**What and why**
- We want a battery-powered asparagus harvesting robot. It drives beside the bed, cuts single spears and collects them in crates.
- Our field research group will build 20 a year for its own picking trials. One minder walks with it.

**Picking**
- Spears are up to 270 mm long and 26 mm thick. Our vision software places them within 8 mm either way.
- Cut at soil level, from 100 to 400 mm beside the hull.
- Cutting takes up to 25 N for a moment; handle 0.3 kg at the tool.
- Spare the young shoots around each spear.
- Our other trial tools need a flange with four M5 threads and a 5 mm dowel on a 31.5 mm circle.

**Carrying and driving**
- 20 kg of spears, in stack-and-nest crates of 600 x 400 x 210 mm, 10 kg in each.
- 0.5 m/s; turns on the spot with full crates, on ground of friction 0.8.
- 120 mm ground clearance.
- At most 2.1 m long and 0.85 m wide, not counting what reaches over the bed.
- At most 53 kg with empty crates; it is lifted by hand at its ends.

**Energy**
- 8 hours' work on a charge, 25.2 V nominal to suit our chargers.
- The store is changed in the field without tools.

**Safety and surroundings**
- It stops from a control on board, from the minder's hand, and for a person 1 m ahead in either direction.
- Nothing may drop or roll away when power is cut.
- Rain, dew and mud. No cable may hang where plants catch it.
- When parked, a 20 mm locking bar tethers it at one side, with a pull of up to 300 N.

**Making**
- The maker is a light-metal fabrication shop. It has no capacity for hardened moulds or dies, and its tumbler takes only small parts.

## Design

**What the field asks of the machine**

The blade must reach the soil 400 mm beside the hull, then lift a spear over crate rims more than 600 mm up. The cut is a sideways push of 25 N on a long arm. Full crates and a turn on the spot set the wheel drives; eight hours set the batteries. Low mass pulls against all of these.

**Choosing the layout**

| Question | Chosen | Rejected, and why |
|---|---|---|
| Turning | Four fixed wheels that skid | Steered wheels: more pivots and drives on a machine short of mass |
| Reaching | Five-axis arm between two crates | Slides: 1010 mm of travel between crate centres, 712 mm out over the bed and more than 633 mm up, on guides open to mud |
| Arm motors | Behind the joints, with belts | Elbow motor at the elbow: 1.43 kg x 9.81 x 0.375 m adds 5.3 N m to the shoulder's 22, beyond its rated 25 |
| Cutting | Fixed blade, pushed by the arm | Powered cutter: another motor at the far end of the arm |

The crates lie across the hull, which is therefore 624 mm wide. A battery stands at each end behind a tubular hoop. The hoops make the length 1898 mm; lug and camera make the width about 753 mm.

**Reaching the bed**

The shoulder is 653 mm high and 80 mm off the hull's middle. Two links of 375 mm and an upright tool of 352 mm put the blade on the soil up to about 450 mm from the hull's side. At 100 mm the elbow bends 107° of its 130°.

**Torque at each axis**

I estimate the forearm at 3.5 kg and wrist with tool at 0.7 kg. The motors behind the joints roughly balance the upper arm about the shoulder and the forearm about the elbow.

| Axis | Need, N m | Reduction | Rated / peak, N m |
|---|---|---|---|
| Wheel | 81 kg x 9.81 / 4 x 0.8 x 0.179 m = 28 | 130:1 | 30 / 45 |
| Waist | 25 N x 0.645 m = 16, briefly | 12:1 | 12 / 22 |
| Shoulder | 9.81 x (3.5 x 0.375 + 0.7 x 0.9 + 0.3 x 0.975) = 22 | 25:1 | 25 / 46 |
| Elbow | 9.81 x (0.7 x 0.525 + 0.3 x 0.6) = 5.4 | 12:1 | 12 / 22 |
| Wrist pitch | 9.81 x (0.7 x 0.15 + 0.3 x 0.225) = 1.7 | 16:1 | 4 / 7.5 |
| Tool roll | 25 N x 0.024 m = 0.6 | 8:1 | 2 / 3 |

The wheel figure assumes even loads. The cut runs almost along the pitch axis, so it hardly loads the pitch drive.

The shoulder's output belt pulls 46 N m / 0.0716 m = 642 N over 25 mm, or 26 N/mm; I allow 28. Each output belt has a roller for its slack. Four arm motors and all wheel motors have power-off brakes. The roll has none, because nothing that it turns can fall.

**Keeping the blade where it is sent**

The arm hangs on one column beside it. An open channel would twist, so the column is a milled tray with a screwed lid. Rectangular tubes close the upper arm and forearm in the same way. I still expect 4 to 7 mm of give at the blade under 25 N, before belts, bearings and chute.

The waist bearings stand 48 mm apart, so 25 N m loads each with 520 N. For a blow of 100 N on a stone, the outer roll bearing sees 100 x 333 / 31.5 = 1057 N, against a static rating of 1460 N, somewhat less in stainless steel. The 12 mm roll shaft sees 100 x 298.5 / 170 = 176 MPa, so it is hardened stainless steel.

**Catching a spear without gripping it**

Lips flare from a 30 mm throat to a 46 mm mouth, which leaves a 26 mm spear 10 mm either way. The spear pushes a sprung door open, passes two brushes and meets a slanted blade. The door shuts behind it. The chute is 285 mm high inside. To unload, the arm raises the tool past level and dips it, and the spear slides out over a kerb.

**Hull, wheels and mass**

Load-bearing sheet is 1.5 mm; decks, end walls and belly pan are 1.2 mm. Windows and pockets save more. Each gear motor sits inside an 80 x 100 mm axle beam, whose underside is 138 mm above ground. Crate trays stand on rubber mounts.

**Making twenty a year**

Without moulds or dies, shapes come from flat sheet, bar, tube, powder and simple forming tools.

| Pieces | Material | Process |
|---|---|---|
| Hull, panels, trays | Aluminium 5052-H32 | Laser, bend; hull welded; inside radii of one thickness |
| Hoops, beams, mast, link tubes | Aluminium 6063-T6 | Saw, drill in jigs; hoops welded |
| Arm plates, turntable | Aluminium 6061-T6 | Laser, then bore and ream the seats |
| Column, wrist yoke | Aluminium 6061-T6 | Mill from flat bar |
| Hubs, housings, waist shaft | Aluminium 6061-T6 | Turn; stepped round forms |
| Shoulder and elbow shafts | Aluminium 7075-T6 | Turn, bored for the cable |
| Axles, countershafts, wrist shafts | Stainless steel 420 | Turn, mill key seats or flats |
| Blade | Stainless steel 420 | Laser, harden, grind |
| Arm covers, chute, door, gear case | PA12 | Powder printing; laps and screw wells built in |
| Battery shells | ABS V0 | Thermoform; drafted, shallow |
| Battery frames, grips | HDPE | Rout |
| Circuit boards | FR4 | Board line |

Small sheet parts on the outside are tumbled. The large outer panels have their long edges chamfered on the router.

Wheels, motors, belts, pulleys, bearings, cells, drivers, computer, camera and safety units are bought.

**Power, stopping and cables**

Each battery holds 25.2 V x 23.5 Ah = 592 Wh. It lifts out and drops onto a blade plug between guides. A combiner joins both batteries, and either can feed the machine alone. The stop button, the minder's radio stop and the ultrasonic guard drop one safety relay, which opens both drive contactors and applies the brakes.

One bus line, in lengths from motor to motor, runs through the hollow waist, shoulder and elbow. Rubber bushes hold it there, and a coil at each of these three joints takes the motion. In the hull, clips hold the battery and wheel leads, and grommets guard the camera's. Between mast and camera about 45 mm of that lead would lie bare within the tool's reach, so a sheet cover on the camera bracket's screws encloses it.

**Building and servicing it**

1. Weld and coat the hull; bolt on the finished axles.
2. Lift in the waist from below; fit turntable and column from above.
3. Build the upper arm on one plate and bolt it to the column; then add forearm and wrist, threading the cable as joints close.
4. Close the remaining covers; fit the tool.
5. Raise the belly pan with its electronics; add camera, lead cover, panels, decks, batteries and crates.

One plate comes off each link for a belt change. The shoulder's output belt needs the arm off its column.

**Checking against the brief**

| Target | Verdict |
|---|---|
| Length, width | Met: 1898 of 2100 mm and about 753 of 850 mm |
| 53 kg | Missed: about 61 kg; drives, brakes, batteries and closed arm sections cost the rest. Each crate is 1.5 kg and each battery's cells are 2.5 kg: will the buyer take crates and batteries out for a lift, which leaves at most 61 - 2 x 4 = 53 kg before the new sensors and bumpers add theirs? |
| Lifting at the ends | To be tested; about 300 N an end |
| Bed reach | Met: 100 to about 450 mm, where 400 is asked |
| Spear size, 8 mm error | Size met: 285 mm high, 30 mm throat. Error to be tested: 10 mm either way leaves 2 mm for the arm's own |
| 25 N cut | To be tested: 34 N at the waist's peak, but the arm gives |
| 0.3 kg at the tool | Met: 22 of 25 N m rated at the shoulder, at full stretch, with 46 N m at its peak |
| Young shoots | Missed in part: the sole sweeps a lane 58 mm wide. The lips also run 57 mm past the spear, so the controller enters from whichever side along the row spares the shoots; may it leave a spear where neither does? |
| Tool flange, crates | Met: four M5 threads and a 5 mm dowel on 31.5 mm; trays of 380 x 566 mm take the crates' feet of 352 x 548 mm |
| 20 kg of spears | To be tested on the thin sheets |
| 0.5 m/s | Met: 0.56 m/s |
| Turning when full | To be tested: 28 of 30 N m with even wheel loads; a wheel that bears more draws on the 45 N m peak |
| Clearance | Met: 138 mm against 120 |
| 8 hours, 25.2 V | To be tested: 0.9 x 1184 Wh / 127 W = 8.4 h; 8 h allows 133 W, which leaves 6 W for the sweep's sensors |
| Change without tools | Met: no screw holds a battery; it lifts off its plug by the grip |
| Stops | Button and radio stop drop the relay; how far the machine then runs on has to be measured. To be tested 1 m ahead, where the guard's field is about 0.78 m wide; missed close to the ends, where it is narrower. A contact bumper across each end must drop the relay too, and leave the guard's beam and a handhold on the hoop free; its travel has to be worked out, within (2100 - 1898) / 2 = 101 mm an end |
| Nothing drops or rolls | To be tested: eight brakes, whose holding torque is still to be proved |
| Rain and mud | To be tested; joints rely on sealant, and water could follow a cable through a tub floor, so the leads need a seal there, which isn't in the model yet |
| No loose cable | Met: a sheet cover encloses the camera's lead from mast to camera, where the tool could reach it |
| Tether | To be tested at 300 N |

The guard doesn't watch the arm's sweep; there only the minder's stop serves, which is too little beside a moving blade. Safety sensors must cover the sweep and drop the same relay. Stop button, radio stop and guard take three inputs, so the relay has five: one for these sensors and one for the bumpers, both bridged until then. The sensors' field has to be worked out so that leaves and the arm itself don't trip them, and they cost mass and running time. The model that follows has neither the sweep's sensors nor the end bumpers yet, and can't be released without them.

Other weak spots stay open. The controller must keep the arm off hull and crates, and its forbidden zones have to be proved before release. The tool can't sense a missed spear, so the vision software must look again after each cut. The Hall sensors that show a jumped belt rely on thread locker; each needs a lock nut too, still to be drawn. Some short sheet edges need filing by hand.

design.py (build123d, millimetres) builds the pieces and their assembly, and ends with product, the parts list, where each made piece names the folder of its shop programs. Its other words: bodies: what moves as one, the first standing still; joins: how the copies of a body hold; joints: a tree, each at 0 in the pose drawn; stops: copies that meet at the end of a range; couples: gears, screws, belts and cables; rolls: how it runs on the floor; springs: their two ends; cables: drawn only; order: each copy with the way it comes from, and how far; show: about six seconds of the product at work; along: threaded on before the wire is fixed; carries: the load of its use; yearly: how many are made in a year; spec: the ratings, loads, sizes and flows of such a product; drives: what moves each axis; tools: tool points with their payload. Part 1 of 6:

FILE: design.py
"""Asparagus harvesting robot: a skid-steered hull with two crates, two lift-out batteries and a belt-driven five-axis arm."""

import math
from contextlib import contextmanager
from functools import cache, partial

from build123d import *


CUT = Mode.SUBTRACT
SIDES = (1, -1)


def polar(radius, angle, centre=(0, 0)):
    return centre[0] + radius * math.cos(math.radians(angle)), centre[1] + radius * math.sin(math.radians(angle))


def circle_of(diameter, count, first=0):
    return [polar(diameter / 2, first + 360 * k / count) for k in range(count)]


def row(first, last, count):
    return [first + (last - first) * k / (count - 1) for k in range(count)]


def corners(dx, dy, centre=(0, 0)):
    return [(centre[0] + i * dx / 2, centre[1] + j * dy / 2) for i in SIDES for j in SIDES]


def facing(point, normal, across=None):
    """A place on a face, with z pointing out of it."""
    return Plane(point, x_dir=across, z_dir=normal).location


def on_top(points, z):
    return [Pos(*p, z) for p in points]


def underneath(points, z):
    return [Pos(*p, z) * Rot(180, 0, 0) for p in points]


def belt_centres(pitch, teeth, big, small):
    """The distance between two pulleys that an endless belt fits."""
    r1, r2 = big * pitch / math.tau, small * pitch / math.tau
    c = pitch * teeth / 2
    for _ in range(30):
        a = math.asin((r1 - r2) / c)
        c += (pitch * teeth - 2 * c * math.cos(a) - r1 * (math.pi + 2 * a) - r2 * (math.pi - 2 * a)) / 2
    return c


def belt_runs(wheels):
    """A belt that goes anticlockwise round wheels, each as centre and radius (negative on its back): the heading and length of the run that leaves each, and the angle by which it has wrapped it."""
    runs = []
    for (a, ra), (b, rb) in zip(wheels, wheels[1:] + wheels[:1]):
        lean = math.asin((ra - rb) / math.dist(a, b))
        runs.append((math.atan2(b[1] - a[1], b[0] - a[0]) + lean, math.dist(a, b) * math.cos(lean)))
    return [(heading, length, (heading - runs[k - 1][0]) % math.copysign(math.tau, wheels[k][1])) for k, (heading, length) in enumerate(runs)]


class Stage:
    """One belt stage, laid out from its big pulley: where the small one stands, and how both are clocked to the belt. An output belt has slack, which a roller on one side takes up."""

    def __init__(self, pitch, width, teeth, big, small, at, heading, plane, turn=0, side=0):
        self.pitch, self.width, self.teeth, self.big, self.small = pitch, width, teeth, big, small
        self.at, self.heading, self.plane, self.turn, self.side = at, heading, plane, turn, side
        self.slack = SLACK[pitch] if side else 0
        self.centres = belt_centres(pitch, teeth - self.slack / pitch, big, small)
        self.pinion = polar(self.centres, heading, at)
        self.phase = (turn - heading - 180) / 360 * big % 1
        self.pinion_turn = heading + (self.phase + side * self.slack / pitch / 2) * 360 / small
        self.ratio = big / small

    def before(self, pitch, width, teeth, big, small, heading, plane):
        """The stage that drives this one's countershaft."""
        return Stage(pitch, width, teeth, big, small, self.pinion, heading, plane, self.pinion_turn)


# ---------------------------------------------------------------- fasteners
CLEAR = {2: 2.4, 3: 3.4, 4: 4.5, 5: 5.5, 6: 6.6, 8: 9}
PITCH = {2: 0.4, 3: 0.5, 4: 0.7, 5: 0.8, 6: 1, 8: 1.25}
# Every machine screw without a lock nut goes in with medium-strength thread locker, which is not drawn
LEAD_IN, DRIVER_HOLE = 0.4, 12  # a screw in a tube bears on the near wall, and is reached through the far one
CLINCH = {4: (5.4, 7.9, 2), 5: (6.4, 8.7, 2), 6: (8.7, 11, 4)}  # shank, body, height
DOWEL, DOWEL_HOLE = (5, 12), 8  # clocks each flange that carries a joint's torque; depth of its blind hole
DOWEL_FLOAT = 1  # where a close register or another dowel centres a piece, its dowel lies in a slot so much longer than wide, which points at that centre

# ---------------------------------------------------------------- hull: one end is drawn, the other is turned half round
SHEET, SKIN = 1.5, 1.2  # the sheet that bears the loads, and the sheet that only closes the hull or holds a crate; every bend has an inside radius of one thickness
# Decks, panels, belly pan, axle beams, doublers and the column's foot and lid are bedded in non-setting sealant, which is not drawn
PANEL_HOLE, DRAIN_HOLE = 5.5, 5  # the hull is welded with a set of decks and panels screwed on as its jig; their M4 screws have 0.75 to spare
BRACKET = 2
SETBACK = 2 * SHEET
HALF_WIDTH = 312
SILL_Z, DECK_Z = 249, 399
SEAM_X, DECK_END_X, NOSE_X, KNEE_Z = 265, 742, 817, 333
BULKHEAD_X = 268.5
LIP, POST_LIP, TUB_LIP = 32, 27, 18  # flanges under the decks and behind the panels
BAY_HALF, BAY_FOOT_HALF = 215, 224
ARCH_Z, ARCH_R = 186, 152
FLOOR_Z, BELLY_X, BELLY_EAR_X, BELLY_RIM_Z, BELLY_NOTCHES = 238, 450, 468, 280, (456, -383)
BELLY_Z, DECK_TOP = FLOOR_Z - SKIN, DECK_Z + SKIN
TUB_HALF, TUB_END_X, DOUBLER = 168, 747, 3
SHELF_X, SHELF_HALF, SHELF_LIP, SHELF_LOW_LIP, SHELF_DIP_HALF = 917, 272, 45, 30, 198
SHELF_WINDOW = (867, 0, 80, 336)  # rain and soil fall through under the pack, which stands on the ends of its frame
WHEEL_X, AXLE_Z = 630, 179
AXLE_BEAM = (80, 100, 2)  # along x, high, wall
AXLE_BEAM_HALF, AXLE_PLATE = 152, 6
CABLE_HOLE, GROMMET_ROOM, PLUG_WELL, WELLS_Y, MOTOR_PLUG_Y = 14, 20, 50, (-72, 0, 72), 14
ARM_BEAM, ARM_BEAM_Y = (20, 40, 2), 64
HOOP_TUBE, HOOP_WALL, HOOP_X, HOOP_HALF, HOOP_KNEE_Z, HOOP_TOP_Z = 30, 1.5, 934, 117, 286, 339
RAIL_START_X, RAIL_SCREW_X = WHEEL_X + AXLE_BEAM[0] / 2, 722
ENDS = [Rot(0, 0, 0), Rot(0, 0, 180)]

DECK_SCREWS = on_top([(x, s * 294) for x in row(300, 720, 7) for s in SIDES] + [(x, y) for x in (287, 726) for y in row(-270, 270, 8)], DECK_TOP)
BELLY_SCREWS = underneath([(x, s * 140) for x in row(295, 425, 3) for s in SIDES], BELLY_Z)
AXLE_SCREWS = on_top(corners(50, 260, (WHEEL_X, 0)), FLOOR_Z + SHEET + DOUBLER)
RAIL_SCREWS = underneath([(RAIL_SCREW_X, s * HOOP_HALF) for s in SIDES], FLOOR_Z - HOOP_WALL)
BATTERY_LEAD, WHEEL_LEAD, ARM_LEAD, WRIST_LEAD = 10, 8, 7, 6  # cables; the first has two cores of 6 mm2
CLIPS = {WHEEL_LEAD: (10, 12, 4, 1.2), BATTERY_LEAD: (10, 13, 4, 1.2), ARM_LEAD: (10, 12, 4, 1.2), WRIST_LEAD: (10, 12, 4, 1.2)}  # P-clips by cable: width, reach to the screw, screw, band
LEAD_CLIP_X, LEAD_CLIPS = 490, [(BATTERY_LEAD, 0), (WHEEL_LEAD, 32), (WHEEL_LEAD, -32)]  # battery and wheel leads on the tub's floor
LEAD_CLIP_SCREWS = underneath([(LEAD_CLIP_X, y + CLIPS[d][1]) for d, y in LEAD_CLIPS], FLOOR_Z)

# ---------------------------------------------------------------- console
SLOPE, CHEEK_LEAN, CONSOLE_TOP_Z, CONSOLE_BACK_Y, SLOPE_LENGTH, CONSOLE_TOP_HALF = 45, 30, 515, -160, 163, 198
CONSOLE = Plane((0, -HALF_WIDTH, DECK_Z), x_dir=(1, 0, 0), z_dir=(0, -math.sin(math.radians(SLOPE)), math.cos(math.radians(SLOPE)))).location
PANEL_SIDE_X, PANEL_SIDE_Z, PANEL_FOOT_Z, PANEL_HEAD_Z = 250, (299, 365), 266, 384
POST_SCREWS = [facing((s * PANEL_SIDE_X, -HALF_WIDTH, z), (0, -1, 0)) for s in SIDES for z in PANEL_SIDE_Z]
SILL_SCREWS = [facing((x, -HALF_WIDTH, PANEL_FOOT_Z), (0, -1, 0)) for x in row(-231, 231, 8)]
CHEEK_SCREWS = [CONSOLE * Pos(s * x, up) for s in SIDES for x, up in zip(row(243, 197, 3), row(20, 132, 3))]
HOOD_SCREWS = [CONSOLE * Pos(x, 149) for x in row(-160, 160, 6)]
FAR_POST_SCREWS = [ENDS[1] * at for at in POST_SCREWS]
FAR_SILL_SCREWS, FAR_HEAD_SCREWS = ([facing((x, HALF_WIDTH, z), (0, 1, 0)) for x in row(-210, 210, 6)] for z in (PANEL_FOOT_Z, PANEL_HEAD_Z))
BUTTON_HOLE, TOGGLE_HOLE = 22.3, 12.2
BUTTONS = {"Green": [(-157, 108), (114, 45)], "Red": [(-157, 45), (157, 45)], "Blue": [(114, 108), (157, 108)]}
STOP_AT = (-64, 101)
TOGGLES = [(x, up) for x in (26, 64) for up in row(45, 107, 3)]
DISPLAY_AT, DISPLAY_WINDOW, DISPLAY_HOLES, DISPLAY_POST = (-64, 53), (68, 20), (75, 31), 10  # 1602 module
PANE, DISPLAY_BACKPACK = (74, 24, 2), 8

# ---------------------------------------------------------------- crates, trays, lug, mast
CRATE_X, CRATE_W, CRATE_L, CRATE_H, CRATE_BAND, CRATE_RIM, CRATE_WALL = 505, 400, 600, 210, 68, 13, 2.5  # Euro footprint
CRATE_FOOT, CRATE_WAIST = (176, 274), (196, 292)
CRATE_STEP, CRATE_HAND = 40, (114, 34, 25)
TRAY_W, TRAY_L, TRAY_H, TRAY_SLOT, TRAY_SLOT_PITCH = 380, 566, 30, 55, 93
FOOT_PLATE, FOOT_PLATE_T, MOUNT_D, MOUNT_H = (45, 80), 2, 25, 20
FEET, FOOT_PLATE_OFFSET = corners(316, 440), 15
TRAY_Z = DECK_TOP + FOOT_PLATE_T + MOUNT_H
LUG_X, LUG_W, LUG_OUT, LUG_Z, LUG_H, LUG_ROOT, LUG_HOLE, LUG_PLATE = -391, 62, 64, 284, 33, 196, 22, 3
LUG_POST = (16, 32, (15, -9))  # diameter, height, place on the plate
LUG_SCREWS = [facing((LUG_X + s * 44, -HALF_WIDTH - BRACKET, PANEL_FOOT_Z), (0, -1, 0)) for s in SIDES]
MAST, MAST_X, MAST_FOOT_Z, MAST_TOP_Z, MAST_HOLE_PITCH, MAST_HOLES_Z = (40, 20, 1.5), 290, 295, 682, 18, (641, 661)
MAST_BACK_Y = HALF_WIDTH + MAST[1]
CAMERA_SHEET = 3
BRACKET_SCREWS = [facing((MAST_X + s * MAST_HOLE_PITCH / 2, MAST_BACK_Y + CAMERA_SHEET, MAST_HOLES_Z[0]), (0, 1, 0)) for s in SIDES]
MAST_LEAD_Z, CAMERA_LEAD_Z, CAMERA_LEAD_Y = 342, 582, 285
BRACKET_X, BRACKET_Z, BRACKET_HOLES_X, BRACKET_LIP = (247, 371), (620, 658), (331, 349), 18
# With 29 degrees of view either way, the camera sees the ground from the hull's side to 1.1 m, and a spear's tip at the arm's full reach
CAMERA_X, CAMERA_BEND_Z, CAMERA_TILT, CAMERA_HOLES = 356, 592, 65, 45
LEAD_COVER_X, LEAD_COVER_Z, LEAD_COVER_Y = (274, 310), (568, 615), 370  # its front between the bends, and that front's outer face
TAG_AT = (205, 265)

# ---------------------------------------------------------------- wheel and drive: z runs outward along the axle from the hull's middle
TYRE_R, CARCASS_R, TYRE_W, TYRE_MID, LUGS, LUG_THICK = AXLE_Z, 170, 112, 231, 12, 14  # 4.00-6
TREAD_TURN = 10
RIM_SEAT_R, RIM_LIP_R, RIM_HALF, RIM_WEB = 76, 84, 44, (235, 239)
HUB_D, HUB_FACE, HUB_PCD, HUB_BOSS, HUB_PILOT = 136, 245, 115, 30, 62
HUB_POCKETS, HUB_POCKET = circle_of(98, 5, 36), (34, 4.5)  # in its back, between the screws
CAP_D, CAP_H = 28, 7
DRIVE_FACE = AXLE_BEAM_HALF + AXLE_PLATE
DRIVE_D, DRIVE_FLANGE, DRIVE_PCD, DRIVE_SHAFT = 56, 6, 70, 14
HOUSING_START, HOUSING_FLANGE, HOUSING_END = DRIVE_FACE + DRIVE_FLANGE, 6, 229
AXLE_D, WHEEL_SEAT, WHEEL_BEARING_W, WHEEL_BEARINGS, SEAL_Z = 20, 42, 12, (188, 208), 222  # 6004
AXLE_START, AXLE_END, AXLE_KEY_Z = 168, 244.5, 232.5
# DIN 6885 keys: a size up on the 8 mm journals, for their aluminium hubs, and a size down on the hollow elbow shaft
KEYS = {8: (3, 16, 1.8, 1.4), 12: (4, 14, 2.5, 1.8), **dict.fromkeys((20, 25), (6, 20, 3.5, 2.8))}  # by shaft: width, length, depth in shaft and hub
RIM_WASHER = (6.4, 18, 1.6)  # ISO 7093
WHEEL_FRAMES = [end * Plane((WHEEL_X, 0, AXLE_Z), x_dir=(0, 0, 1), z_dir=(0, s, 0)).location for end in ENDS for s in SIDES]

# ---------------------------------------------------------------- battery: x across, y up from the shelf, z outward from the frame's middle
BATTERY = Plane((858, 0, SILL_Z + SHEET), x_dir=(0, 1, 0), z_dir=(1, 0, 0)).location
FRAME_T, SHELL_WALL, GRIP_T = 12, 2, 12
PACK_FOOT_HALF, PACK_TOP_HALF, PACK_H = 250, 207, 222
GRIP_HALF, GRIP_FOOT, GRIP_KNEE, GRIP_TOP_HALF, GRIP_TOP = 151, 207, 232, 85, 280
GRIP_SLOT, GRIP_SLOT_Y = (146, 32), 245
FRONT_DEPTH, REAR_DEPTH = 49, 94
FRONT_OUTLINE = [(-231, 18), (231, 18), (196, 204), (-196, 204)]
REAR_HALF, REAR_PROFILE = 194, [(18, 0), (204, 0), (202, 37), (142, REAR_DEPTH), (86, REAR_DEPTH), (20, 37)]
GRIP_SCREWS = [(x, 216) for x in row(-115, 115, 5)] + [(s * 106, GRIP_SLOT_Y) for s in SIDES] + [(x, 270) for x in row(-57, 57, 3)]
REAR_SCREWS = [(s * x, y) for s in SIDES for x, y in ((167, 213), (204, 192), (220, 110), (234, 40), (90, 9))]
FRONT_SCREWS = [(s * x, y) for s in SIDES for x, y in ((183, 213), (213, 156), (224, 98), (160, 9))]
CELLS, CELLS_Y, CELL_SCREWS = (250, 136, 42), 112, corners(200, 148, (0, 112))
TERMINAL_Y, TERMINAL, TERMINAL_SCREWS, TERMINAL_LEAD = 114, (66, 28, 14.5), 54, 16
# The plug lies under the pack's socket, and its blades point up; they are dead without a pack. The socket is a closed hood that comes down over blades and pedestal,
# and the pack's weight presses its rim into a foam gasket
PLUG_H, PLUG_GAP, PLUG_GASKET = 20, 3, 4
PEDESTAL, PLUG_BLADE, PLUG_BLADE_X = (46, 7, 6), (14, 12, 1.5), 12  # across, high, thick
PLUG_ROOM = BATTERY.position.X - FRAME_T / 2 - REAR_DEPTH - DECK_END_X  # from the end wall to the pack's back
PLUG_MID = PLUG_ROOM - TERMINAL[2] / 2
PLUG_Z = SILL_Z + SHEET + TERMINAL_Y - TERMINAL[1] / 2 - PLUG_GAP - PLUG_H / 2
GUIDE_X, GUIDE_H, GUIDE_REACH, GUIDE_PLAY, GUIDE_LEAD = (176, 233, 248, 254), 25, 38, 0.3, 5  # rib, tall part, end stop, end
GUIDE_SCREWS = [(241, s * 19) for s in SIDES]
GUIDES = [BATTERY * Rot(0, turn, 0) for turn in (0, 180)]
GUIDE_MOUTHS = [facing((x, -SHEET, z), (0, -1, 0)) for x, z in GUIDE_SCREWS]

# ---------------------------------------------------------------- arm: in each link's frame x runs along the link and z along its joints
WAIST_Y, SHOULDER_Z, UPPER_ARM, FOREARM, SHOULDER_POSE, ELBOW_POSE = 80, 653, 375, 375, 10, -90
WRIST_POSE = 20
SHOULDER = Plane((0, WAIST_Y, SHOULDER_Z), x_dir=(0, 1, 0), z_dir=(1, 0, 0)).location
UPPER = SHOULDER * Rot(0, 0, SHOULDER_POSE)
FORE = UPPER * Pos(UPPER_ARM, 0) * Rot(0, 0, ELBOW_POSE)
WAIST_Z = 345  # origin of the waist drive, whose z points down
WAIST = Pos(0, WAIST_Y, WAIST_Z) * Rot(180, 0, 0)

COVER_WALL, COVER_CORNER, COVER_EDGE, STRAP, WELL_FLOOR = 1.5, 28, 3, 14, 4
# Every seam of the arm's covers is lapped inside, the way that rain runs, and bedded in non-setting sealant, which is not drawn
COVER_GAP, TONGUE, LAP, COVER_DRAIN = 0.3, 4, 7, 5
SHOULDER_HALF_W, SHOULDER_HALF_H, SHOULDER_BACK, SHOULDER_CROWN, SHOULDER_FRONT = 78, 105, -210, -55, 95
LINK_SIDES, LINK_HALF_H, LINK_BLEND, LINK_SCREW = (-55, 31), 66, 18, (150, -25)
LINK_SEAM = SHOULDER_FRONT + LINK_BLEND - 1
ELBOW_SIDES, ELBOW_HALF_H, ELBOW_BACK, ELBOW_FRONT = (34, 187), 103, -217, 77
NECK_SIDE, NECK_HALF, NECK_STEP, NECK_JOINT = 88, 49, 115, 152
WRIST_R, CASE_R, CASE_HALF, CASE_GAP, CASE_LID = 42, 48, 19.8, 0.8, 2
COLUMN_FACES, COLUMN_HALF, COLUMN_TOP = (82, 94), 50, 34
COLUMN_COVER_X, COLUMN_COVER_HALF, COLUMN_COVER_TOP, COLUMN_COVER_EAVE, COLUMN_COVER_NOTCH = (87, 133), 55, 43, 5, -55
SKIRT_R, SKIRT_TOP_R, SKIRT_Z, DECK_OPENING = 145, 125, (402, 417), 250
UPSTAND = (256, 264, 8)  # keeps rain out of the deck's opening
COLLAR = 6  # round the column

# belt drives
# Each belt's width keeps its pull at peak torque under 28 N a mm (5GT) or 20 N a mm (3GT), with six teeth or more in mesh.
# Both pulleys have flanges where the shafts are upright or stand more than eight pinion diameters apart.
COARSE, FINE = 5, 3  # GT tooth pitches
BELT_LAND, BELT_BACK, BELT_ROOM = {COARSE: 0.57, FINE: 0.38}, {COARSE: 1.3, FINE: 0.9}, 1
RIM_FLANGE, RIM_RISE = 0.5, 2.2  # a pulley's flange: thick, and high over the teeth
# An output belt is laid round both its pulleys before their shafts are seated. It is longer than their path by three times its own tolerance,
# and its roller can take up that slack and as much again as a long belt needs for its tension.
SLACK, TAKE_UP = {COARSE: 2.5, FINE: 2}, 1.6
PLATE, RIGHT_PLATE, LEFT_PLATE, MOTOR_PLATE, WAIST_PLATE = 5, 11, -34, 49, 70  # thickness, and where each plate begins
SHORT_SPACER, LONG_SPACER = MOTOR_PLATE - RIGHT_PLATE - PLATE, RIGHT_PLATE - LEFT_PLATE - PLATE
WAIST_PLANE, SHOULDER_PLANE, LINK_PLANE, MOTOR_REACH = 35, 32, -9, 16.5
WAIST_OUT = Stage(COARSE, 15, 90, 72, 18, (0, 0), 180, WAIST_PLANE, side=-1)
WAIST_IN = WAIST_OUT.before(FINE, 15, 80, 54, 18, 180, WAIST_PLATE + MOTOR_REACH)
SHOULDER_OUT = Stage(COARSE, 25, 108, 90, 18, (0, 0), 151, SHOULDER_PLANE, -SHOULDER_POSE, side=1)
SHOULDER_IN = SHOULDER_OUT.before(FINE, 15, 106, 90, 18, 180, MOTOR_PLATE + MOTOR_REACH)
ELBOW_OUT = Stage(COARSE, 15, 260, 72, 18, (UPPER_ARM, 0), 180, LINK_PLANE, ELBOW_POSE, side=-1)
ELBOW_IN = ELBOW_OUT.before(FINE, 15, 80, 54, 18, 285, MOTOR_PLATE + MOTOR_REACH)
FORE_PLATE, INNER_PLATE, PITCH_PLATE, OUTER_PLATE, WRIST_MOTOR_REACH = 4, 100, 124, 176, 18.5
FORE_SPACER, PITCH_POST = (z - INNER_PLATE - FORE_PLATE for z in (OUTER_PLATE, PITCH_PLATE))
PITCH_OUT = Stage(FINE, 12, 336, 72, 18, (FOREARM, 0), 175.5, 155.2, WRIST_POSE, side=-1)
PITCH_IN = PITCH_OUT.before(FINE, 9, 100, 64, 16, 175, PITCH_PLATE + WRIST_MOTOR_REACH)
ROLL_OUT = Stage(FINE, 9, 318, 36, 18, (FOREARM, 0), 184.5, 168.5, 90 + WRIST_POSE, side=1)
ROLL_IN = ROLL_OUT.before(FINE, 9, 100, 64, 16, 185, INNER_PLATE + WRIST_MOTOR_REACH)
HUB_L, PULLEY_HUB, FLAT = 6, 18, 0.5
NEMA23, NEMA17 = (56.4, 47.14, 38.1, 8, 21), (42.3, 31, 22, 5, 24)  # side, screw square, pilot, shaft, shaft length
MOTOR_SCREW = {NEMA23: 5, NEMA17: 3}  # tapped in the flange
MOTOR_LENGTH, BRAKE_LENGTH, DRIVER_LENGTH = {NEMA23: 76, NEMA17: 48}, 25, {NEMA23: 18, NEMA17: 14}  # encoder and driver share the rear housing
TENSION = 1.5  # a motor's travel in its slots, either way
MOTOR_SEATS = {  # its travel toward the countershaft, which lets a belt over two flanged pulleys; and its turn, which brings all four screws out from under the belt
    WAIST_IN: (5, WAIST_IN.heading),
    SHOULDER_IN: (TENSION, SHOULDER_IN.heading - 190),
    ELBOW_IN: (5, ELBOW_IN.heading - 180),
    PITCH_IN: (TENSION, PITCH_IN.heading - 180),
    ROLL_IN: (TENSION, ROLL_IN.heading - 180),
}
ROLLERS = {"Belt roller": (5, 30, 16, 0, 0), "Wide belt roller": (8, 30, 26, 0, 0), "Small belt roller": (5, 18, 13, 0, 0)}  # one on the back of each output belt, set in a slot
IDLER_PLAY, ROLLER_SEAT = 0.8, 16  # a slot is so much wider than its roller's screw; a 5GT roller overhangs on a spacer that bridges the slot with a broad seat
IDLERS = {  # which roller, and how far from the pinion
    WAIST_OUT: ("Belt roller", 38),
    SHOULDER_OUT: ("Wide belt roller", 50),
    ELBOW_OUT: ("Belt roller", 35),
    PITCH_OUT: ("Small belt roller", 42),
    ROLL_OUT: ("Small belt roller", 24),
}


def toothed_width(stage):
    return stage.width + BELT_ROOM


def hub_screw(stage):
    """Where a hub's set screw lies, from the belt's middle."""
    return -toothed_width(stage) / 2 - RIM_FLANGE - HUB_L / 2


# bearings as bore, outside, width, flange diameter, flange width
B6004, B40 = (AXLE_D, WHEEL_SEAT, WHEEL_BEARING_W, 0, 0), (40, 52, 7, 0, 0)
F6805, F6901, F608, F696 = (25, 37, 7, 40, 1.5), (12, 24, 6, 26.5, 1.5), (8, 22, 7, 25, 1.5), (6, 15, 5, 17, 1.2)
RING_CORNER = 0.3  # of the smaller rings, and the most that a shaft may have under them

PRESS, SMALL_PRESS = 0.02, 0.01  # the seats are N7, the small ones M7, and shoulders or flanges hold the rings; the journals are k5, drawn at their nominal size
WHEEL_BORE, WAIST_SEAT, JOINT_SEAT = (round(sizes[1] - PRESS, 2) for sizes in (B6004, B40, F6805))
PITCH_SEAT, ROLL_SEAT = (round(sizes[1] - SMALL_PRESS, 2) for sizes in (F608, F6901))
# A countershaft takes both its bearings on the bench. Their outer rings slide in H7 seats, and the plates hold them by their flanges with some float.
COUNTER_SEAT, FORE_SEAT, END_FLOAT = F608[1], F696[1], 0.5
SLIP = 0.03  # off a shaft, wherever a ring or a hub slides on by hand
SPACER_D, SPACER_THREAD, SPIGOT_D, SPIGOT_L = 10, 12, 7, 2  # spigots in reamed holes keep the bearing seats of two plates in line

# waist, turntable and column
BASE_PLATE, BASE_FACE, BASE_SPIGOT, BASE_SCREWS = 8, 16, 60, corners(90, 2 * ARM_BEAM_Y)
WAIST_BEARINGS, WAIST_HOUSING_PCD, WAIST_FLANGE, WAIST_FLANGE_PCD, WAIST_END_PCD, WAIST_BORE = (-34, 14), 75, (-44, -36), 56, 31, 22
WAIST_SPACERS, WAIST_SPACER = [(x, s * y) for s in SIDES for x, y in ((-140, 38), (-102, 48))], WAIST_PLATE - BASE_FACE - BASE_PLATE
WAIST_SENSOR = (47, 0)
WAIST_PULLEY_DOWEL, TURNTABLE_DOWEL = polar(WAIST_END_PCD / 2, 30), polar(WAIST_FLANGE_PCD / 2, 0)
TURNTABLE_T, TURNTABLE_PILOT, TURNTABLE_HALF = 12, 30, 38
TURNTABLE_Z = WAIST_Z - WAIST_FLANGE[0]
STOP_POST, STOP_PIN, STOP_PIN_AT = (10, 17), (6, 24), (0, -ARM_BEAM_Y)  # the turntable's pin meets a post on the far arm beam at 173 degrees either way
COLUMN_FOOT = TURNTABLE_Z + TURNTABLE_T - SHOULDER_Z
COLUMN_MID = sum(COLUMN_FACES) / 2
# The column is a closed box, against the sideways push of the cut: a milled tray with a screwed lid. The arm's cable runs inside.
COLUMN_DEPTH, COLUMN_WALL, COLUMN_WEB, COLUMN_SOLE, COLUMN_POCKET_R, COLUMN_NOTCH = 30, 6, 2, 14, 11, (14, 22)
COLUMN_HEAD, COLUMN_WALL_TOP, COLUMN_LID_TOP = -28, 10, -22  # the head begins, the walls end, the lid ends below the shoulder's screws
COLUMN_BACK = COLUMN_FACES[0] + COLUMN_DEPTH
COLUMN_SCREWS = corners(16, 56, (COLUMN_BACK - COLUMN_DEPTH / 2, 0))
COLUMN_DOWELS, COLUMN_COVER_SCREWS = [(COLUMN_BACK - COLUMN_DEPTH / 2, s * 16) for s in SIDES], (-200, -115)
COLUMN_DOWEL = (4, 16)  # both are pressed into the column's foot; the turntable has a hole for the first and a slot for the second
COLUMN_COVER_RIBS = (-108, -40, -6)
COLUMN_LID_SCREWS = [(s * (COLUMN_HALF - COLUMN_WALL / 2), y) for s in SIDES for y in row(COLUMN_FOOT + COLUMN_SOLE / 2, COLUMN_LID_TOP - 6, 6)] + [(s * 16, COLUMN_FOOT + COLUMN_SOLE / 2) for s in SIDES]
SKIRT_SCREWS = [(-40, 0), (55, 30), (55, -30)]

# upper arm
JOINT_D, SHOULDER_BORE, ELBOW_BORE, JOINT_COLLAR, JOINT_END, CLIP_GROOVE, CLIP_T = F6805[0], 19, 16, 29, -40, 23.9, 1.2
JOINT_SEATS = (LEFT_PLATE - F6805[4], RIGHT_PLATE + PLATE + F6805[4])
SHOULDER_BARREL, SHOULDER_PCD, PULLEY_WEB = 52, 40, 6
SHOULDER_PULLEY_DOWEL, SHOULDER_DOWEL = polar(SHOULDER_PCD / 2, 30), polar(SHOULDER_PCD / 2, 0)
ELBOW_BARREL, ELBOW_FLANGE_D, ELBOW_FLANGE_T, ELBOW_PCD = 32, 54, 8, 42
ELBOW_DOWEL = polar(ELBOW_PCD / 2, 0)
SHOULDER_SEAL, ELBOW_SEAL, SEAL_BITE = (SHOULDER_BARREL, 5, 5.5, 7), (ELBOW_BARREL, 4, 4.5, 6), 0.15  # V-rings VA-50 and VA-32: shaft, height, body, fitted width
SEAL_STRETCH = 0.022  # by this share a V-ring's bore is drawn under its shaft
SHOULDER_SEAL_Z, ELBOW_SEAL_Z = COLUMN_FACES[0], LINK_SIDES[1] + ELBOW_SEAL[3]  # their backs
REAR_SPACERS = [(-100, -44), (-88, 89), (-128, 89), (-195, 0)]
LINK_TUBE, LINK_TUBE_X, LINK_TUBE_Y = (LONG_SPACER, LONG_SPACER, 1.5), (46, 310), -4  # closes the link against twisting, inside the elbow belt's loop
LINK_SCREWS = [(x, LINK_TUBE_Y + s * 11) for x in (LINK_TUBE_X[0] + 8, LINK_TUBE_X[1] - 8) for s in SIDES]
LINK_DOWELS, LINK_DOWEL = [(LINK_TUBE_X[0] + 18, LINK_TUBE_Y), (LINK_TUBE_X[1] - 18, LINK_TUBE_Y)], (5, LONG_SPACER + 2 * PLATE)
UPPER_OUTLINE = [(-204, -14), (-196, -22), (-117, -22), (-109, -52), (-90, -52), (-60, -44), (400, -44), (419, -20), (419, 20), (400, 44), (-30, 44), (-80, 97), (-137, 97), (-137, 20), (-204, 20)]
UPPER_WINDOWS = [(107, 0, 70, 66), (220, 0, 124, 66)]
MOTOR_PLATE_OUTLINE = [(-204, -12), (-169, -102), (-105, -86), (-89, -50), (-114, 8), (-79, 55), (-79, 98), (-150, 98), (-202, 94), (-207, 40), (-207, 18)]
SHOULDER_COVER_SCREWS, LINK_COVER_SCREWS = [(-74, 72), (-70, -38), (64, 38), (64, -38)], corners(150, 76, (225, 0))  # their wells pass outside the cables
SHOULDER_HOME, ELBOW_HOME = (40, 120), (43, 300)  # radius and angle of the magnet in each pulley
SHOULDER_SENSOR, ELBOW_SENSOR = polar(SHOULDER_HOME[0], SHOULDER_HOME[1] - SHOULDER_POSE), polar(ELBOW_HOME[0], ELBOW_HOME[1] + ELBOW_POSE, (UPPER_ARM, 0))
COUNTER_D, COUNTER_END = 12, 26  # it ends so far beyond the back of its motor plate

# forearm and wrist
FORE_OUTLINE = [(-186, -72), (-15, -72), (55, -35), (385, -21), (396, -10), (396, 10), (385, 21), (55, 35), (-15, 74), (-186, 74)]
FORE_WINDOWS = [(-102, 0, 30, 20), (106, 0, 104, 40), (224, 0, 100, 28)]
FORE_BEARINGS = [PITCH_OUT.pinion, ROLL_OUT.pinion, (FOREARM, 0)]
FORE_SPACERS = [(-105, 65), (-105, -64), (15, 49), (15, -48)]
# A tube on the inner plate closes the forearm against bending and twisting. The elbow's screws clamp its root, and three posts on its far end carry the outer plate.
FORE_TUBE, FORE_TUBE_X, ELBOW_CLAMP, ELBOW_CABLE_HOLE = (50, 40, 1.5), (-22, 322), (44, 4), 24
FORE_TUBE_TOP = INNER_PLATE + FORE_PLATE + FORE_TUBE[1]
FORE_TUBE_SCREWS, FORE_POSTS = [(FORE_TUBE_X[1] - 8, s * 15) for s in SIDES], [(FORE_TUBE_X[1] - x, y) for x, y in ((8, -6), (20, 18), (40, 18))]
PITCH_POSTS = [(PITCH_IN.pinion[0] + x, PITCH_IN.pinion[1] + y) for x, y in ((-33, 18), (-33, -18), (36, 0))]  # they raise the braked motor clear of the cover
ELBOW_COVER_SCREWS, NECK_COVER_SCREWS = ([(x, s * y) for x, y in points for s in SIDES] for points in (((-85, 62), (62, 29)), ((166, 19), (296, 16))))
SHIM = 0.5  # each shim is picked in steps of 0.05 to take up its joint's play
WRIST_SEATS, WRIST_COLLAR = (INNER_PLATE + FORE_PLATE + END_FLOAT + F696[4], OUTER_PLATE - F696[4]), (10.5, 1)
# A knock of 100 N on the blade puts 1060 N on a roll bearing (static rating 1460), 980 N on a pitch bearing (1370), and 176 MPa in the roll shaft
WRIST_D, ROLL_COLLAR = F608[0], 15
YOKE_W, YOKE_T, YOKE_CHEEK, YOKE_TOP = 40, 30, 4.8, -15
MITRE_TEETH, MITRE_FACE, MITRE_SCREW, MITRE_BACK, MITRE_BOSS = 20, 4.5, 13.7, 16, 14  # module 1
MITRE_Z = YOKE_W / 2 + F608[4] - F608[2] - MITRE_BACK  # the roll axis, from the yoke's middle: the back of each gear bears on an inner ring, which sets the mesh
YOKE_BASE = (MITRE_BACK + F6901[4], 52)
YOKE_MID = WRIST_SEATS[0] + WRIST_COLLAR[1] + F608[4] + YOKE_W / 2
YOKE_SCREWS = circle_of(32, 4, 45)
CASE_SCREWS, CASE_HALVES = [facing((26, YOKE_T / 2, s * 15), (0, 1, 0)) for s in SIDES], [Rot(turn, 0, 0) for turn in (0, 180)]
PITCH_HOME = (16, 135)  # radius and angle of the magnet in the yoke
PITCH_SENSOR = polar(PITCH_HOME[0], PITCH_HOME[1] + WRIST_POSE, (FOREARM, 0))
WRIST = FORE * Pos(FOREARM, 0, YOKE_MID) * Rot(0, 0, WRIST_POSE)
FLANGE_D, FLANGE_PCD, FLANGE_Z = 42, 31.5, (55, 61)  # tool flange: four M5 and a dowel on 31.5
FLANGE_DOWEL = (FLANGE_PCD / 2, 0)
SENSOR_L, PITCH_SENSOR_L, SENSOR_GAP, SENSOR_PITCH = 22, 14, 0.8, 0.5

# The motors' absolute encoders keep the joints' places. A magnet in each loaded joint passes a Hall sensor, which shows a jumped belt:
# the mouth of its hole, in its piece's frame
MAGNET, MAGNET_HOLE = (4, 3), 4.1
WAIST_MAGNET = underneath([WAIST_SENSOR], -toothed_width(WAIST_OUT) / 2)
SHOULDER_MAGNET = underneath([polar(*SHOULDER_HOME)], 1)
ELBOW_MAGNET = underneath([polar(*ELBOW_HOME)], -PULLEY_WEB / 2)
PITCH_MAGNET = underneath([polar(*PITCH_HOME)], -YOKE_W / 2)

# One bus cable serves the arm. Rubber bushes grip it at both mouths of each hollow shaft, so it turns with the shaft and touches no edge.
# Beyond one mouth it lies in a coil round the joint's axis, which winds and unwinds like a clock spring, and ends in a clip
BUSH_L, BUSH_SQUEEZE = 12, 0.3
CABLE_LIFT = 4  # the waist's upper bush holds the cable's bend so far above the turntable, clear of its bore's edge
BUSHES = {"Waist cable bush": (ARM_LEAD, WAIST_BORE, (-42, 14)), "Shoulder cable bush": (ARM_LEAD, SHOULDER_BORE, (-39, 72)), "Elbow cable bush": (WRIST_LEAD, ELBOW_BORE, (-29, 91))}  # cable, bore, where both begin
WAIST_COIL = ((52, 52), (55, 80), 205, -3)  # first and last radius, first and last height, angle of its end, turns
SHOULDER_COIL = ((52, 52), (-68, -50), 90, 2)
ELBOW_COIL = ((45, 58), (-48.5, -48.5), 220, -1.75)
WAIST_CLIP = (ARM_LEAD, polar(65, WAIST_COIL[2] - 90, polar(WAIST_COIL[0][1], WAIST_COIL[2])), WAIST_COIL[2])  # cable, its place, and the way to the screw
LINK_LANE = -26
ARM_CLIPS = [(ARM_LEAD, (-48, SHOULDER_COIL[0][1]), 270), (WRIST_LEAD, (100, LINK_LANE), 270), (WRIST_LEAD, (255, LINK_LANE), 270)]

# Flared lips lead the rooted spear to the door, which it pushes open, and on through two brushes to the blade. The door swings inside the walls and above the brushes, clear of the soil.
# It shuts while the stalk is still partly uncut; the cut spear stands on the blade, and the brushes close the floor between blade and door.
# To unload, the tool is raised past level with its mouth up, so that the butt slips over the kerb, and dipped: the spear slides out behind the kerb.
# tool: z runs from the wrist's centre to the blade, the mouth faces +x
TOOL = WRIST * Plane((0, 0, MITRE_Z), x_dir=(0, 1, 0), z_dir=(1, 0, 0)).location
CHUTE_BACK, CHUTE_SIDES, CHUTE_WALL, CHUTE_HEAD, CHUTE_CLEAR = -59, (-18, 23.5), 1.6, 67, 285  # spears are sold up to 270 long and 26 thick
CHUTE_END = CHUTE_HEAD + CHUTE_CLEAR
THROAT, THROAT_X, MOUTH, LIP_FLARE = 30, 44, 46, 30
KERB_X, KERB_H, HEEL, SILL = (-31, -29), 12, 50, 8  # behind the kerb the chute is cut away up to its heel, and passes over young shoots
DOOR_AXIS, DOOR_W, DOOR_Z, DOOR_OPEN, DOOR_PLAY = (40, 19.5), 36, (120, CHUTE_END - 7), 85, 0.5
SPRING_Z, SPRING_L, SPIGOT_Z = 116, 7, 112
SPRING_ARBOR = 5.2  # the spring still turns freely on it when the open door has wound it tighter
DOOR_PIN, DOOR_BORE, DOOR_BARREL, HINGE_LUG = 3, 3.6, 7, 8.4  # every bore of the hinge is short and open at both ends, so its powder falls out
KNUCKLES = [(DOOR_Z[0], DOOR_Z[0] + 5), (CHUTE_END - 36, CHUTE_END - 26)]
HINGE_LUGS = [(SPIGOT_Z - 8, SPIGOT_Z - DOOR_PLAY), (KNUCKLES[1][1] + DOOR_PLAY, CHUTE_END - 9)]
DOOR_PIN_Z = (HINGE_LUGS[0][0] - 2, HINGE_LUGS[1][1] - 10)
BLADE_X, BLADE_SLANT, BLADE_T, BLADE_BEVEL = 1, 15, 1.5, 20  # the edge crosses the centre line there, and slices
SILL_Y = (CHUTE_SIDES[0] - SILL / 2, CHUTE_SIDES[1] + SILL / 2)
BLADE_SCREWS = [(-25, SILL_Y[0]), (-5, SILL_Y[0]), (-25, SILL_Y[1]), (-15, SILL_Y[1])]  # beside the stump's path
BRUSH, BRUSH_X, BRUSH_Z, BRISTLES, BRUSH_SCREW_PITCH = (40, SILL, 3), 21, CHUTE_END - 4, (20.5, 1.6), 18
BRUSHES = [Pos(BRUSH_X, y, BRUSH_Z) * Rot(0, 0, turn) for y, turn in zip(CHUTE_SIDES, (0, 180))]
BRUSH_SCREWS = on_top([(s * BRUSH_SCREW_PITCH / 2, -SILL / 2) for s in SIDES], BRUSH[2])

# ---------------------------------------------------------------- electronics tray
SHELF_AT, E_TRAY, E_MOUNT = (0, -202), (470, 172), 15
E_TRAY_Z = FLOOR_Z + E_MOUNT
E_FEET = corners(450, 152, SHELF_AT)
BOARD, BOARD_T, BOARD_CORNER, BOARD_HOLES, BOARD_HOLE, STANDOFF = (130, 80), 1.6, 3, (120, 70), 3.2, 8
FUSES_Y, FUSE_PEG_HOLE = -9.3, 2.4
FUSE_PEGS = [(x, FUSES_Y) for x in (16, 42)]  # locate the holders of the two wheel fuses
INLETS = [(s * 9, 31) for s in SIDES]  # bolt terminals, plus and minus
BOARDS = {"Controller board": (-150, -170), "Power board": (150, -170)}
MODULES = {  # length, width, height, distance of the two screws, places
    "Computer": (103, 90, 32, 86, [(0, -170)]),
    "Safety relay": (100, 45, 23, 80, [(-150, -255)]),
    "Contactor": (42, 32, 36, 30, [(-55, -255), (0, -255)]),
    "Converter": (84, 44, 22, 70, [(75, -255)]),
    "Battery combiner": (60, 44, 34, 46, [(160, -255)]),
    "Wheel driver": (52, 74, 18, 38, [(128, -62), (188, -62)]),
    "Brake chopper": (90, 44, 24, 76, [(160, 60)]),
    "Bus terminal": (60, 44, 20, 46, [(-110, -72)]),
    "Guard unit": (100, 64, 26, 84, [(0, -62)]),
}
CHOPPER = "Brake chopper"
PAN_MODULES = ["Wheel driver", CHOPPER, "Bus terminal", "Guard unit"]  # sealed units; they stand on the belly pan, which takes their heat
TRAY_MODULES = [name for name in MODULES if name not in PAN_MODULES]
# A guard sensor looks out from each axle beam, under the shelf and between the hoop's rails. Its field is 1.5 m long, and 0.9 m wide at its end
GUARD_AT, STUD_HOLE = facing((WHEEL_X + AXLE_BEAM[0] / 2, 0, 210), (1, 0, 0)), 16.5
RADIO_STOP_AT = (215, 185)


# ================================================================ features that the pieces share
def rod(d, z0, z1, at=(0, 0), mode=Mode.ADD):
    with Locations((*at, (z0 + z1) / 2)):
        Cylinder(d / 2, abs(z1 - z0), mode=mode)


def block(x0, x1, y0, y1, z0, z1, mode=Mode.ADD):
    with Locations(((x0 + x1) / 2, (y0 + y1) / 2, (z0 + z1) / 2)):
        Box(abs(x1 - x0), abs(y1 - y0), abs(z1 - z0), mode=mode)


def holes(places, d, depth):
    with Locations(*places):
        Cylinder(d / 2, depth, align=(Align.CENTER, Align.CENTER, Align.MAX), mode=CUT)


def tapped(places, d, depth):
    """Blind tapped holes: the thread, and the tap drill three pitches deeper."""
    holes(places, d, depth)
    holes(places, round(d - PITCH[d], 1), depth + 3 * PITCH[d])


def seats(mouths, d, depth):
    """Bores for a bearing or a pilot, each with a lead-in at its mouth."""
    holes(mouths, d, depth)
    with Locations(*mouths):
        Cone(d / 2, d / 2 + LEAD_IN, LEAD_IN, align=(Align.CENTER, Align.CENTER, Align.MAX), mode=CUT)


def dowel_slot(d, z0, z1, at, centre=(0, 0)):
    """It holds a dowel closely across, and lets it float toward the centre."""
    with BuildSketch(Plane.XY.offset(z0)) as slot:
        with Locations(at):
            SlotOverall(d + DOWEL_FLOAT, d, rotation=math.degrees(math.atan2(at[1] - centre[1], at[0] - centre[0])))
    extrude(slot.sketch, amount=z1 - z0, mode=CUT)


def clinch_holes(screws, size=4, depth=3 * SHEET):
    holes(screws, CLINCH[size][0], depth)


def outline(points, radius=0, plane=Plane.XY):
    with BuildSketch(plane) as sketch:
        Polygon(*points, align=None)
        if radius:
            fillet(sketch.vertices(), radius)
    return sketch.sketch


def slab(points, thickness, radius=0, plane=Plane.XY, mode=Mode.ADD):
    extrude(outline(points, radius, plane), amount=thickness, dir=plane.z_dir, mode=mode)

def windows(rows, radius, thickness, plane=Plane.XY, mode=CUT):
    """Rounded rectangles, each as x, y, length, width."""
    with BuildSketch(plane) as sketch:
        for x, y, length, width in rows:
            with Locations((x, y)):
                RectangleRounded(length, width, radius)
    extrude(sketch.sketch, amount=thickness, dir=plane.z_dir, mode=mode)


def turned(profile, mode=Mode.ADD):
    """A body of revolution about z, from its section as radius, z."""
    revolve(outline(profile, plane=Plane.XZ), Axis.Z, mode=mode)


def steps(rows, chamfer_by=0.5, inside=False):
    """The outline of a stepped shaft or bore from rows of diameter, from, to; each free corner is chamfered."""
    points, way = [], -1 if inside else 1
    for k, (d, z0, z1) in enumerate(rows):
        first = k == 0 or way * (d - rows[k - 1][0]) > 4 * chamfer_by
        last = k == len(rows) - 1 or way * (d - rows[k + 1][0]) > 4 * chamfer_by
        points += [(d / 2 - way * chamfer_by, z0), (d / 2, z0 + chamfer_by)] if first else [(d / 2, z0)]
        points += [(d / 2, z1 - chamfer_by), (d / 2 - way * chamfer_by, z1)] if last else [(d / 2, z1)]
    return points


def lathe_section(outside, bore=None, chamfer_by=0.5):
    inner = steps(bore, chamfer_by, True)[::-1] if bore else [(0, outside[-1][2]), (0, outside[0][1])]
    return steps(outside, chamfer_by) + inner


def keyseat(shaft, z):
    width, length, depth, _ = KEYS[shaft]
    with BuildSketch(Plane.YZ.offset(shaft / 2 - depth)) as seat:
        with Locations((0, z)):
            SlotOverall(length, width, rotation=90)
    extrude(seat.sketch, amount=width, mode=CUT)


def keyway(shaft, z0, z1):
    width, _, _, depth = KEYS[shaft]
    block(0, shaft / 2 + depth, -width / 2, width / 2, z0, z1, CUT)


def inset(points, by):
    """An anticlockwise outline with each edge moved inward."""
    by = by if isinstance(by, list) else [by] * len(points)
    lines = []
    for a, b, d in zip(points, points[1:] + points[:1], by):
        length = math.dist(a, b)
        nx, ny = (a[1] - b[1]) / length, (b[0] - a[0]) / length
        lines.append((nx, ny, nx * a[0] + ny * a[1] + d))
    return [((c1 * b2 - c2 * b1) / (a1 * b2 - a2 * b1), (a1 * c2 - a2 * c1) / (a1 * b2 - a2 * b1)) for (a1, b1, c1), (a2, b2, c2) in zip(lines[-1:] + lines[:-1], lines)]


def rectangle(x0, x1, y0, y1):
    return [(x0, y0), (x1, y0), (x1, y1), (x0, y1)]


def both_sides(half):
    """A symmetric outline from its half at +x."""
    return half + [(-x, y) for x, y in half[::-1]]


def between(a, b, distance):
    share = distance / math.dist(a, b)
    return a[0] + (b[0] - a[0]) * share, a[1] + (b[1] - a[1]) * share


def fold(plane, a, b, angle, t=SHEET):
    """Bends the sheet along its edge a to b, which has the sheet on its right; gives the plane of the flange, with x along the bend."""
    start, end = plane.from_local_coords((*a, 0)), plane.from_local_coords((*b, 0))
    along, up = (end - start).normalized(), plane.z_dir
    centre, spin = start + up * (2 * t if angle > 0 else -t), Axis((0, 0, 0), along)
    section = Face(Wire.make_polygon([start, end, end + up * t, start + up * t]))
    revolve(section, Axis(centre, along if angle > 0 else -along), abs(angle))
    return Plane(centre + (start - centre).rotate(spin, angle), x_dir=along, z_dir=up.rotate(spin, angle))


def flange(plane, a, b, angle, length, t=SHEET, gap=0):
    a, b = between(a, b, gap), between(b, a, gap)
    leg = fold(plane, a, b, angle, t)
    slab(rectangle(0, math.dist(a, b), 0, length), t, plane=leg)
    return leg


def box_tube(width, height, wall, length, mitres=(0, 0)):
    """Box section along x from 0, its width along y; each end is mitred about z."""
    lean = [math.tan(math.radians(m)) * width for m in mitres]
    with BuildPart() as tube:
        with BuildSketch(Plane.YZ.offset(-width)):
            Rectangle(width, height)
            Rectangle(width - 2 * wall, height - 2 * wall, mode=CUT)
        extrude(amount=length + 2 * width)
        slab([(-lean[0], -width), (length - lean[1], -width), (length + lean[1], width), (lean[0], width)], 2 * height, plane=Plane.XY.offset(-height), mode=Mode.INTERSECT)
    return tube.part


# ================================================================ hull
@cache
def end_side():
    wall = Plane.XZ.offset(-HALF_WIDTH)
    start, foot, knee, brow, head = inset([(SEAM_X + 0.5, SILL_Z), (NOSE_X, SILL_Z), (NOSE_X, KNEE_Z), (DECK_END_X, DECK_Z), (SEAM_X + 0.5, DECK_Z)], [0, SETBACK, SETBACK, SETBACK, 0])
    facet = HALF_WIDTH - BAY_HALF - SETBACK
    with BuildPart() as side:
        with BuildSketch(wall):
            Polygon(start, foot, knee, brow, head, align=None)
            with Locations((WHEEL_X, ARCH_Z)):
                Circle(ARCH_R, mode=CUT)
        extrude(amount=SHEET)
        flange(wall, (BULKHEAD_X + SHEET, head[1]), between(brow, head, 0.5), 90, LIP - SETBACK)
        flange(wall, brow, knee, 90, facet, gap=0.5)
        height = knee[1] - foot[1] - 0.5
        nose = fold(wall, between(knee, foot, 0.5), foot, 90)
        slab([(0, 0), (height, 0), (height, HALF_WIDTH - BAY_FOOT_HALF - SETBACK), (0, facet)], SHEET, plane=nose)
        clinch_holes(DECK_SCREWS)
    return side.part


def make_end_side():
    with BuildPart() as side:
        add(end_side())
        mirror(about=Plane.XZ, mode=Mode.REPLACE)
    return side.part


def make_lug_side():
    with BuildPart() as side:
        add(end_side())
        holes([ENDS[1] * at for at in LUG_SCREWS], CLEAR[5], 5)
    return side.part


def make_mast_side():
    with BuildPart() as side:
        add(end_side())
        holes([facing((MAST_X, HALF_WIDTH, MAST_LEAD_Z), (0, 1, 0))], CABLE_HOLE, 3)  # camera lead
    return side.part


def make_bulkhead():
    web, edge, top = Plane.YZ.offset(BULKHEAD_X), HALF_WIDTH - SHEET - SETBACK, DECK_Z - SETBACK
    post = (SILL_Z, top - 2)
    with BuildPart() as bulkhead:
        slab(rectangle(-edge, edge, FLOOR_Z, top), SHEET, plane=web)
        windows([(0, 287, 296, 64)] + [(s * WAIST_Y, 355, 76, 48) for s in SIDES], 15, SHEET, web)  # the upper two keep clear of the arm beams
        holes([facing((BULKHEAD_X, s * CAMERA_LEAD_Y, MAST_LEAD_Z), (-1, 0, 0)) for s in SIDES], CABLE_HOLE, SHEET)
        flange(web, (LIP - HALF_WIDTH, top), (HALF_WIDTH - LIP, top), 90, LIP - SETBACK)
        flange(web, (edge, post[1]), (edge, post[0]), -90, POST_LIP - SETBACK)
        flange(web, (-edge, post[0]), (-edge, post[1]), -90, POST_LIP - SETBACK)
        clinch_holes(DECK_SCREWS + POST_SCREWS + FAR_POST_SCREWS)
    return bulkhead.part


def make_tub():
    """Its walls shut the wheel wells off: a flange under the deck, and at each end a tab that is welded under the bulkhead's or the end wall's flange."""
    floor, x0, x1, edge = Plane.XY.offset(FLOOR_Z), BULKHEAD_X + SHEET, DECK_END_X - SKIN, TUB_HALF - SETBACK
    length, top, tab = x1 - x0, DECK_Z - FLOOR_Z - 2 * SETBACK, LIP - SHEET
    with BuildPart() as tub:
        slab([(x0, -edge), (x1, -edge), (TUB_END_X, 2 - edge), (TUB_END_X, edge - 2), (x1, edge), (x0, edge)], SHEET, plane=floor)
        for s in SIDES:
            wall = flange(floor, *((x0, s * edge), (x1, s * edge))[::s], 90, top)
            flange(wall, (tab + 1, top), (length - tab - 1, top), -90, TUB_LIP - SETBACK)
            for start, under in zip((SHEET, length - tab), (SHEET, SKIN)[::s]):
                slab(rectangle(start, start + tab - SHEET, top, top + SETBACK - under), SHEET, plane=wall)
        windows([(360, 0, 150, 250)], 20, SHEET, floor)  # closed by the belly pan
        clinch_holes(BELLY_SCREWS)
        holes(AXLE_SCREWS + RAIL_SCREWS, CLEAR[6], SHEET + DOUBLER)
        holes(LEAD_CLIP_SCREWS, CLEAR[4], SHEET)
        holes(on_top([(WHEEL_X, y) for y in WELLS_Y], FLOOR_Z + SHEET), PLUG_WELL, SHEET)  # both wheel motors are plugged in through the middle one
    return tub.part


def make_tub_doubler():  # leads the pull of the axle's and the hoop's screws into the tub's walls
    x0, x1, y = WHEEL_X - 38, DECK_END_X - 4, TUB_HALF - 4
    with BuildPart() as doubler:
        slab([(x0, y - 50), (x1 - 38, y - 50), (x1 - 30, y - 60), (x1, y - 60), (x1, y), (x0, y)], DOUBLER, 3)
        holes([Pos(at.position.X, at.position.Y, DOUBLER) for at in AXLE_SCREWS], CLEAR[6], DOUBLER)
        windows([(WHEEL_X, y - 26, 28, 34), (WHEEL_X + 56, y - 25, 40, 32)], 6, DOUBLER)
        clinch_holes([Pos(RAIL_SCREW_X, HOOP_HALF, DOUBLER)], 6)
    return doubler.part


def make_end_wall():
    web, top, wing = Plane((DECK_END_X, 0, 0), x_dir=(0, -1, 0), z_dir=(-1, 0, 0)), DECK_Z - 2 * SKIN, HALF_WIDTH - LIP
    with BuildPart() as wall:
        slab(both_sides([(TUB_HALF - SETBACK, FLOOR_Z + SHEET), (TUB_HALF, FLOOR_Z + 2 * SETBACK), (TUB_HALF, KNEE_Z), (wing, KNEE_Z + 20), (wing, top)]), SKIN, plane=web)
        flange(web, (-wing, top), (wing, top), 90, LIP - 2 * SKIN, SKIN)
        clinch_holes(DECK_SCREWS)
        holes([facing((DECK_END_X, s * TERMINAL_SCREWS / 2, PLUG_Z), (1, 0, 0)) for s in SIDES], CLEAR[4], SKIN)
        holes([facing((DECK_END_X, 0, PLUG_Z), (1, 0, 0))], TERMINAL_LEAD, SKIN)
    return wall.part
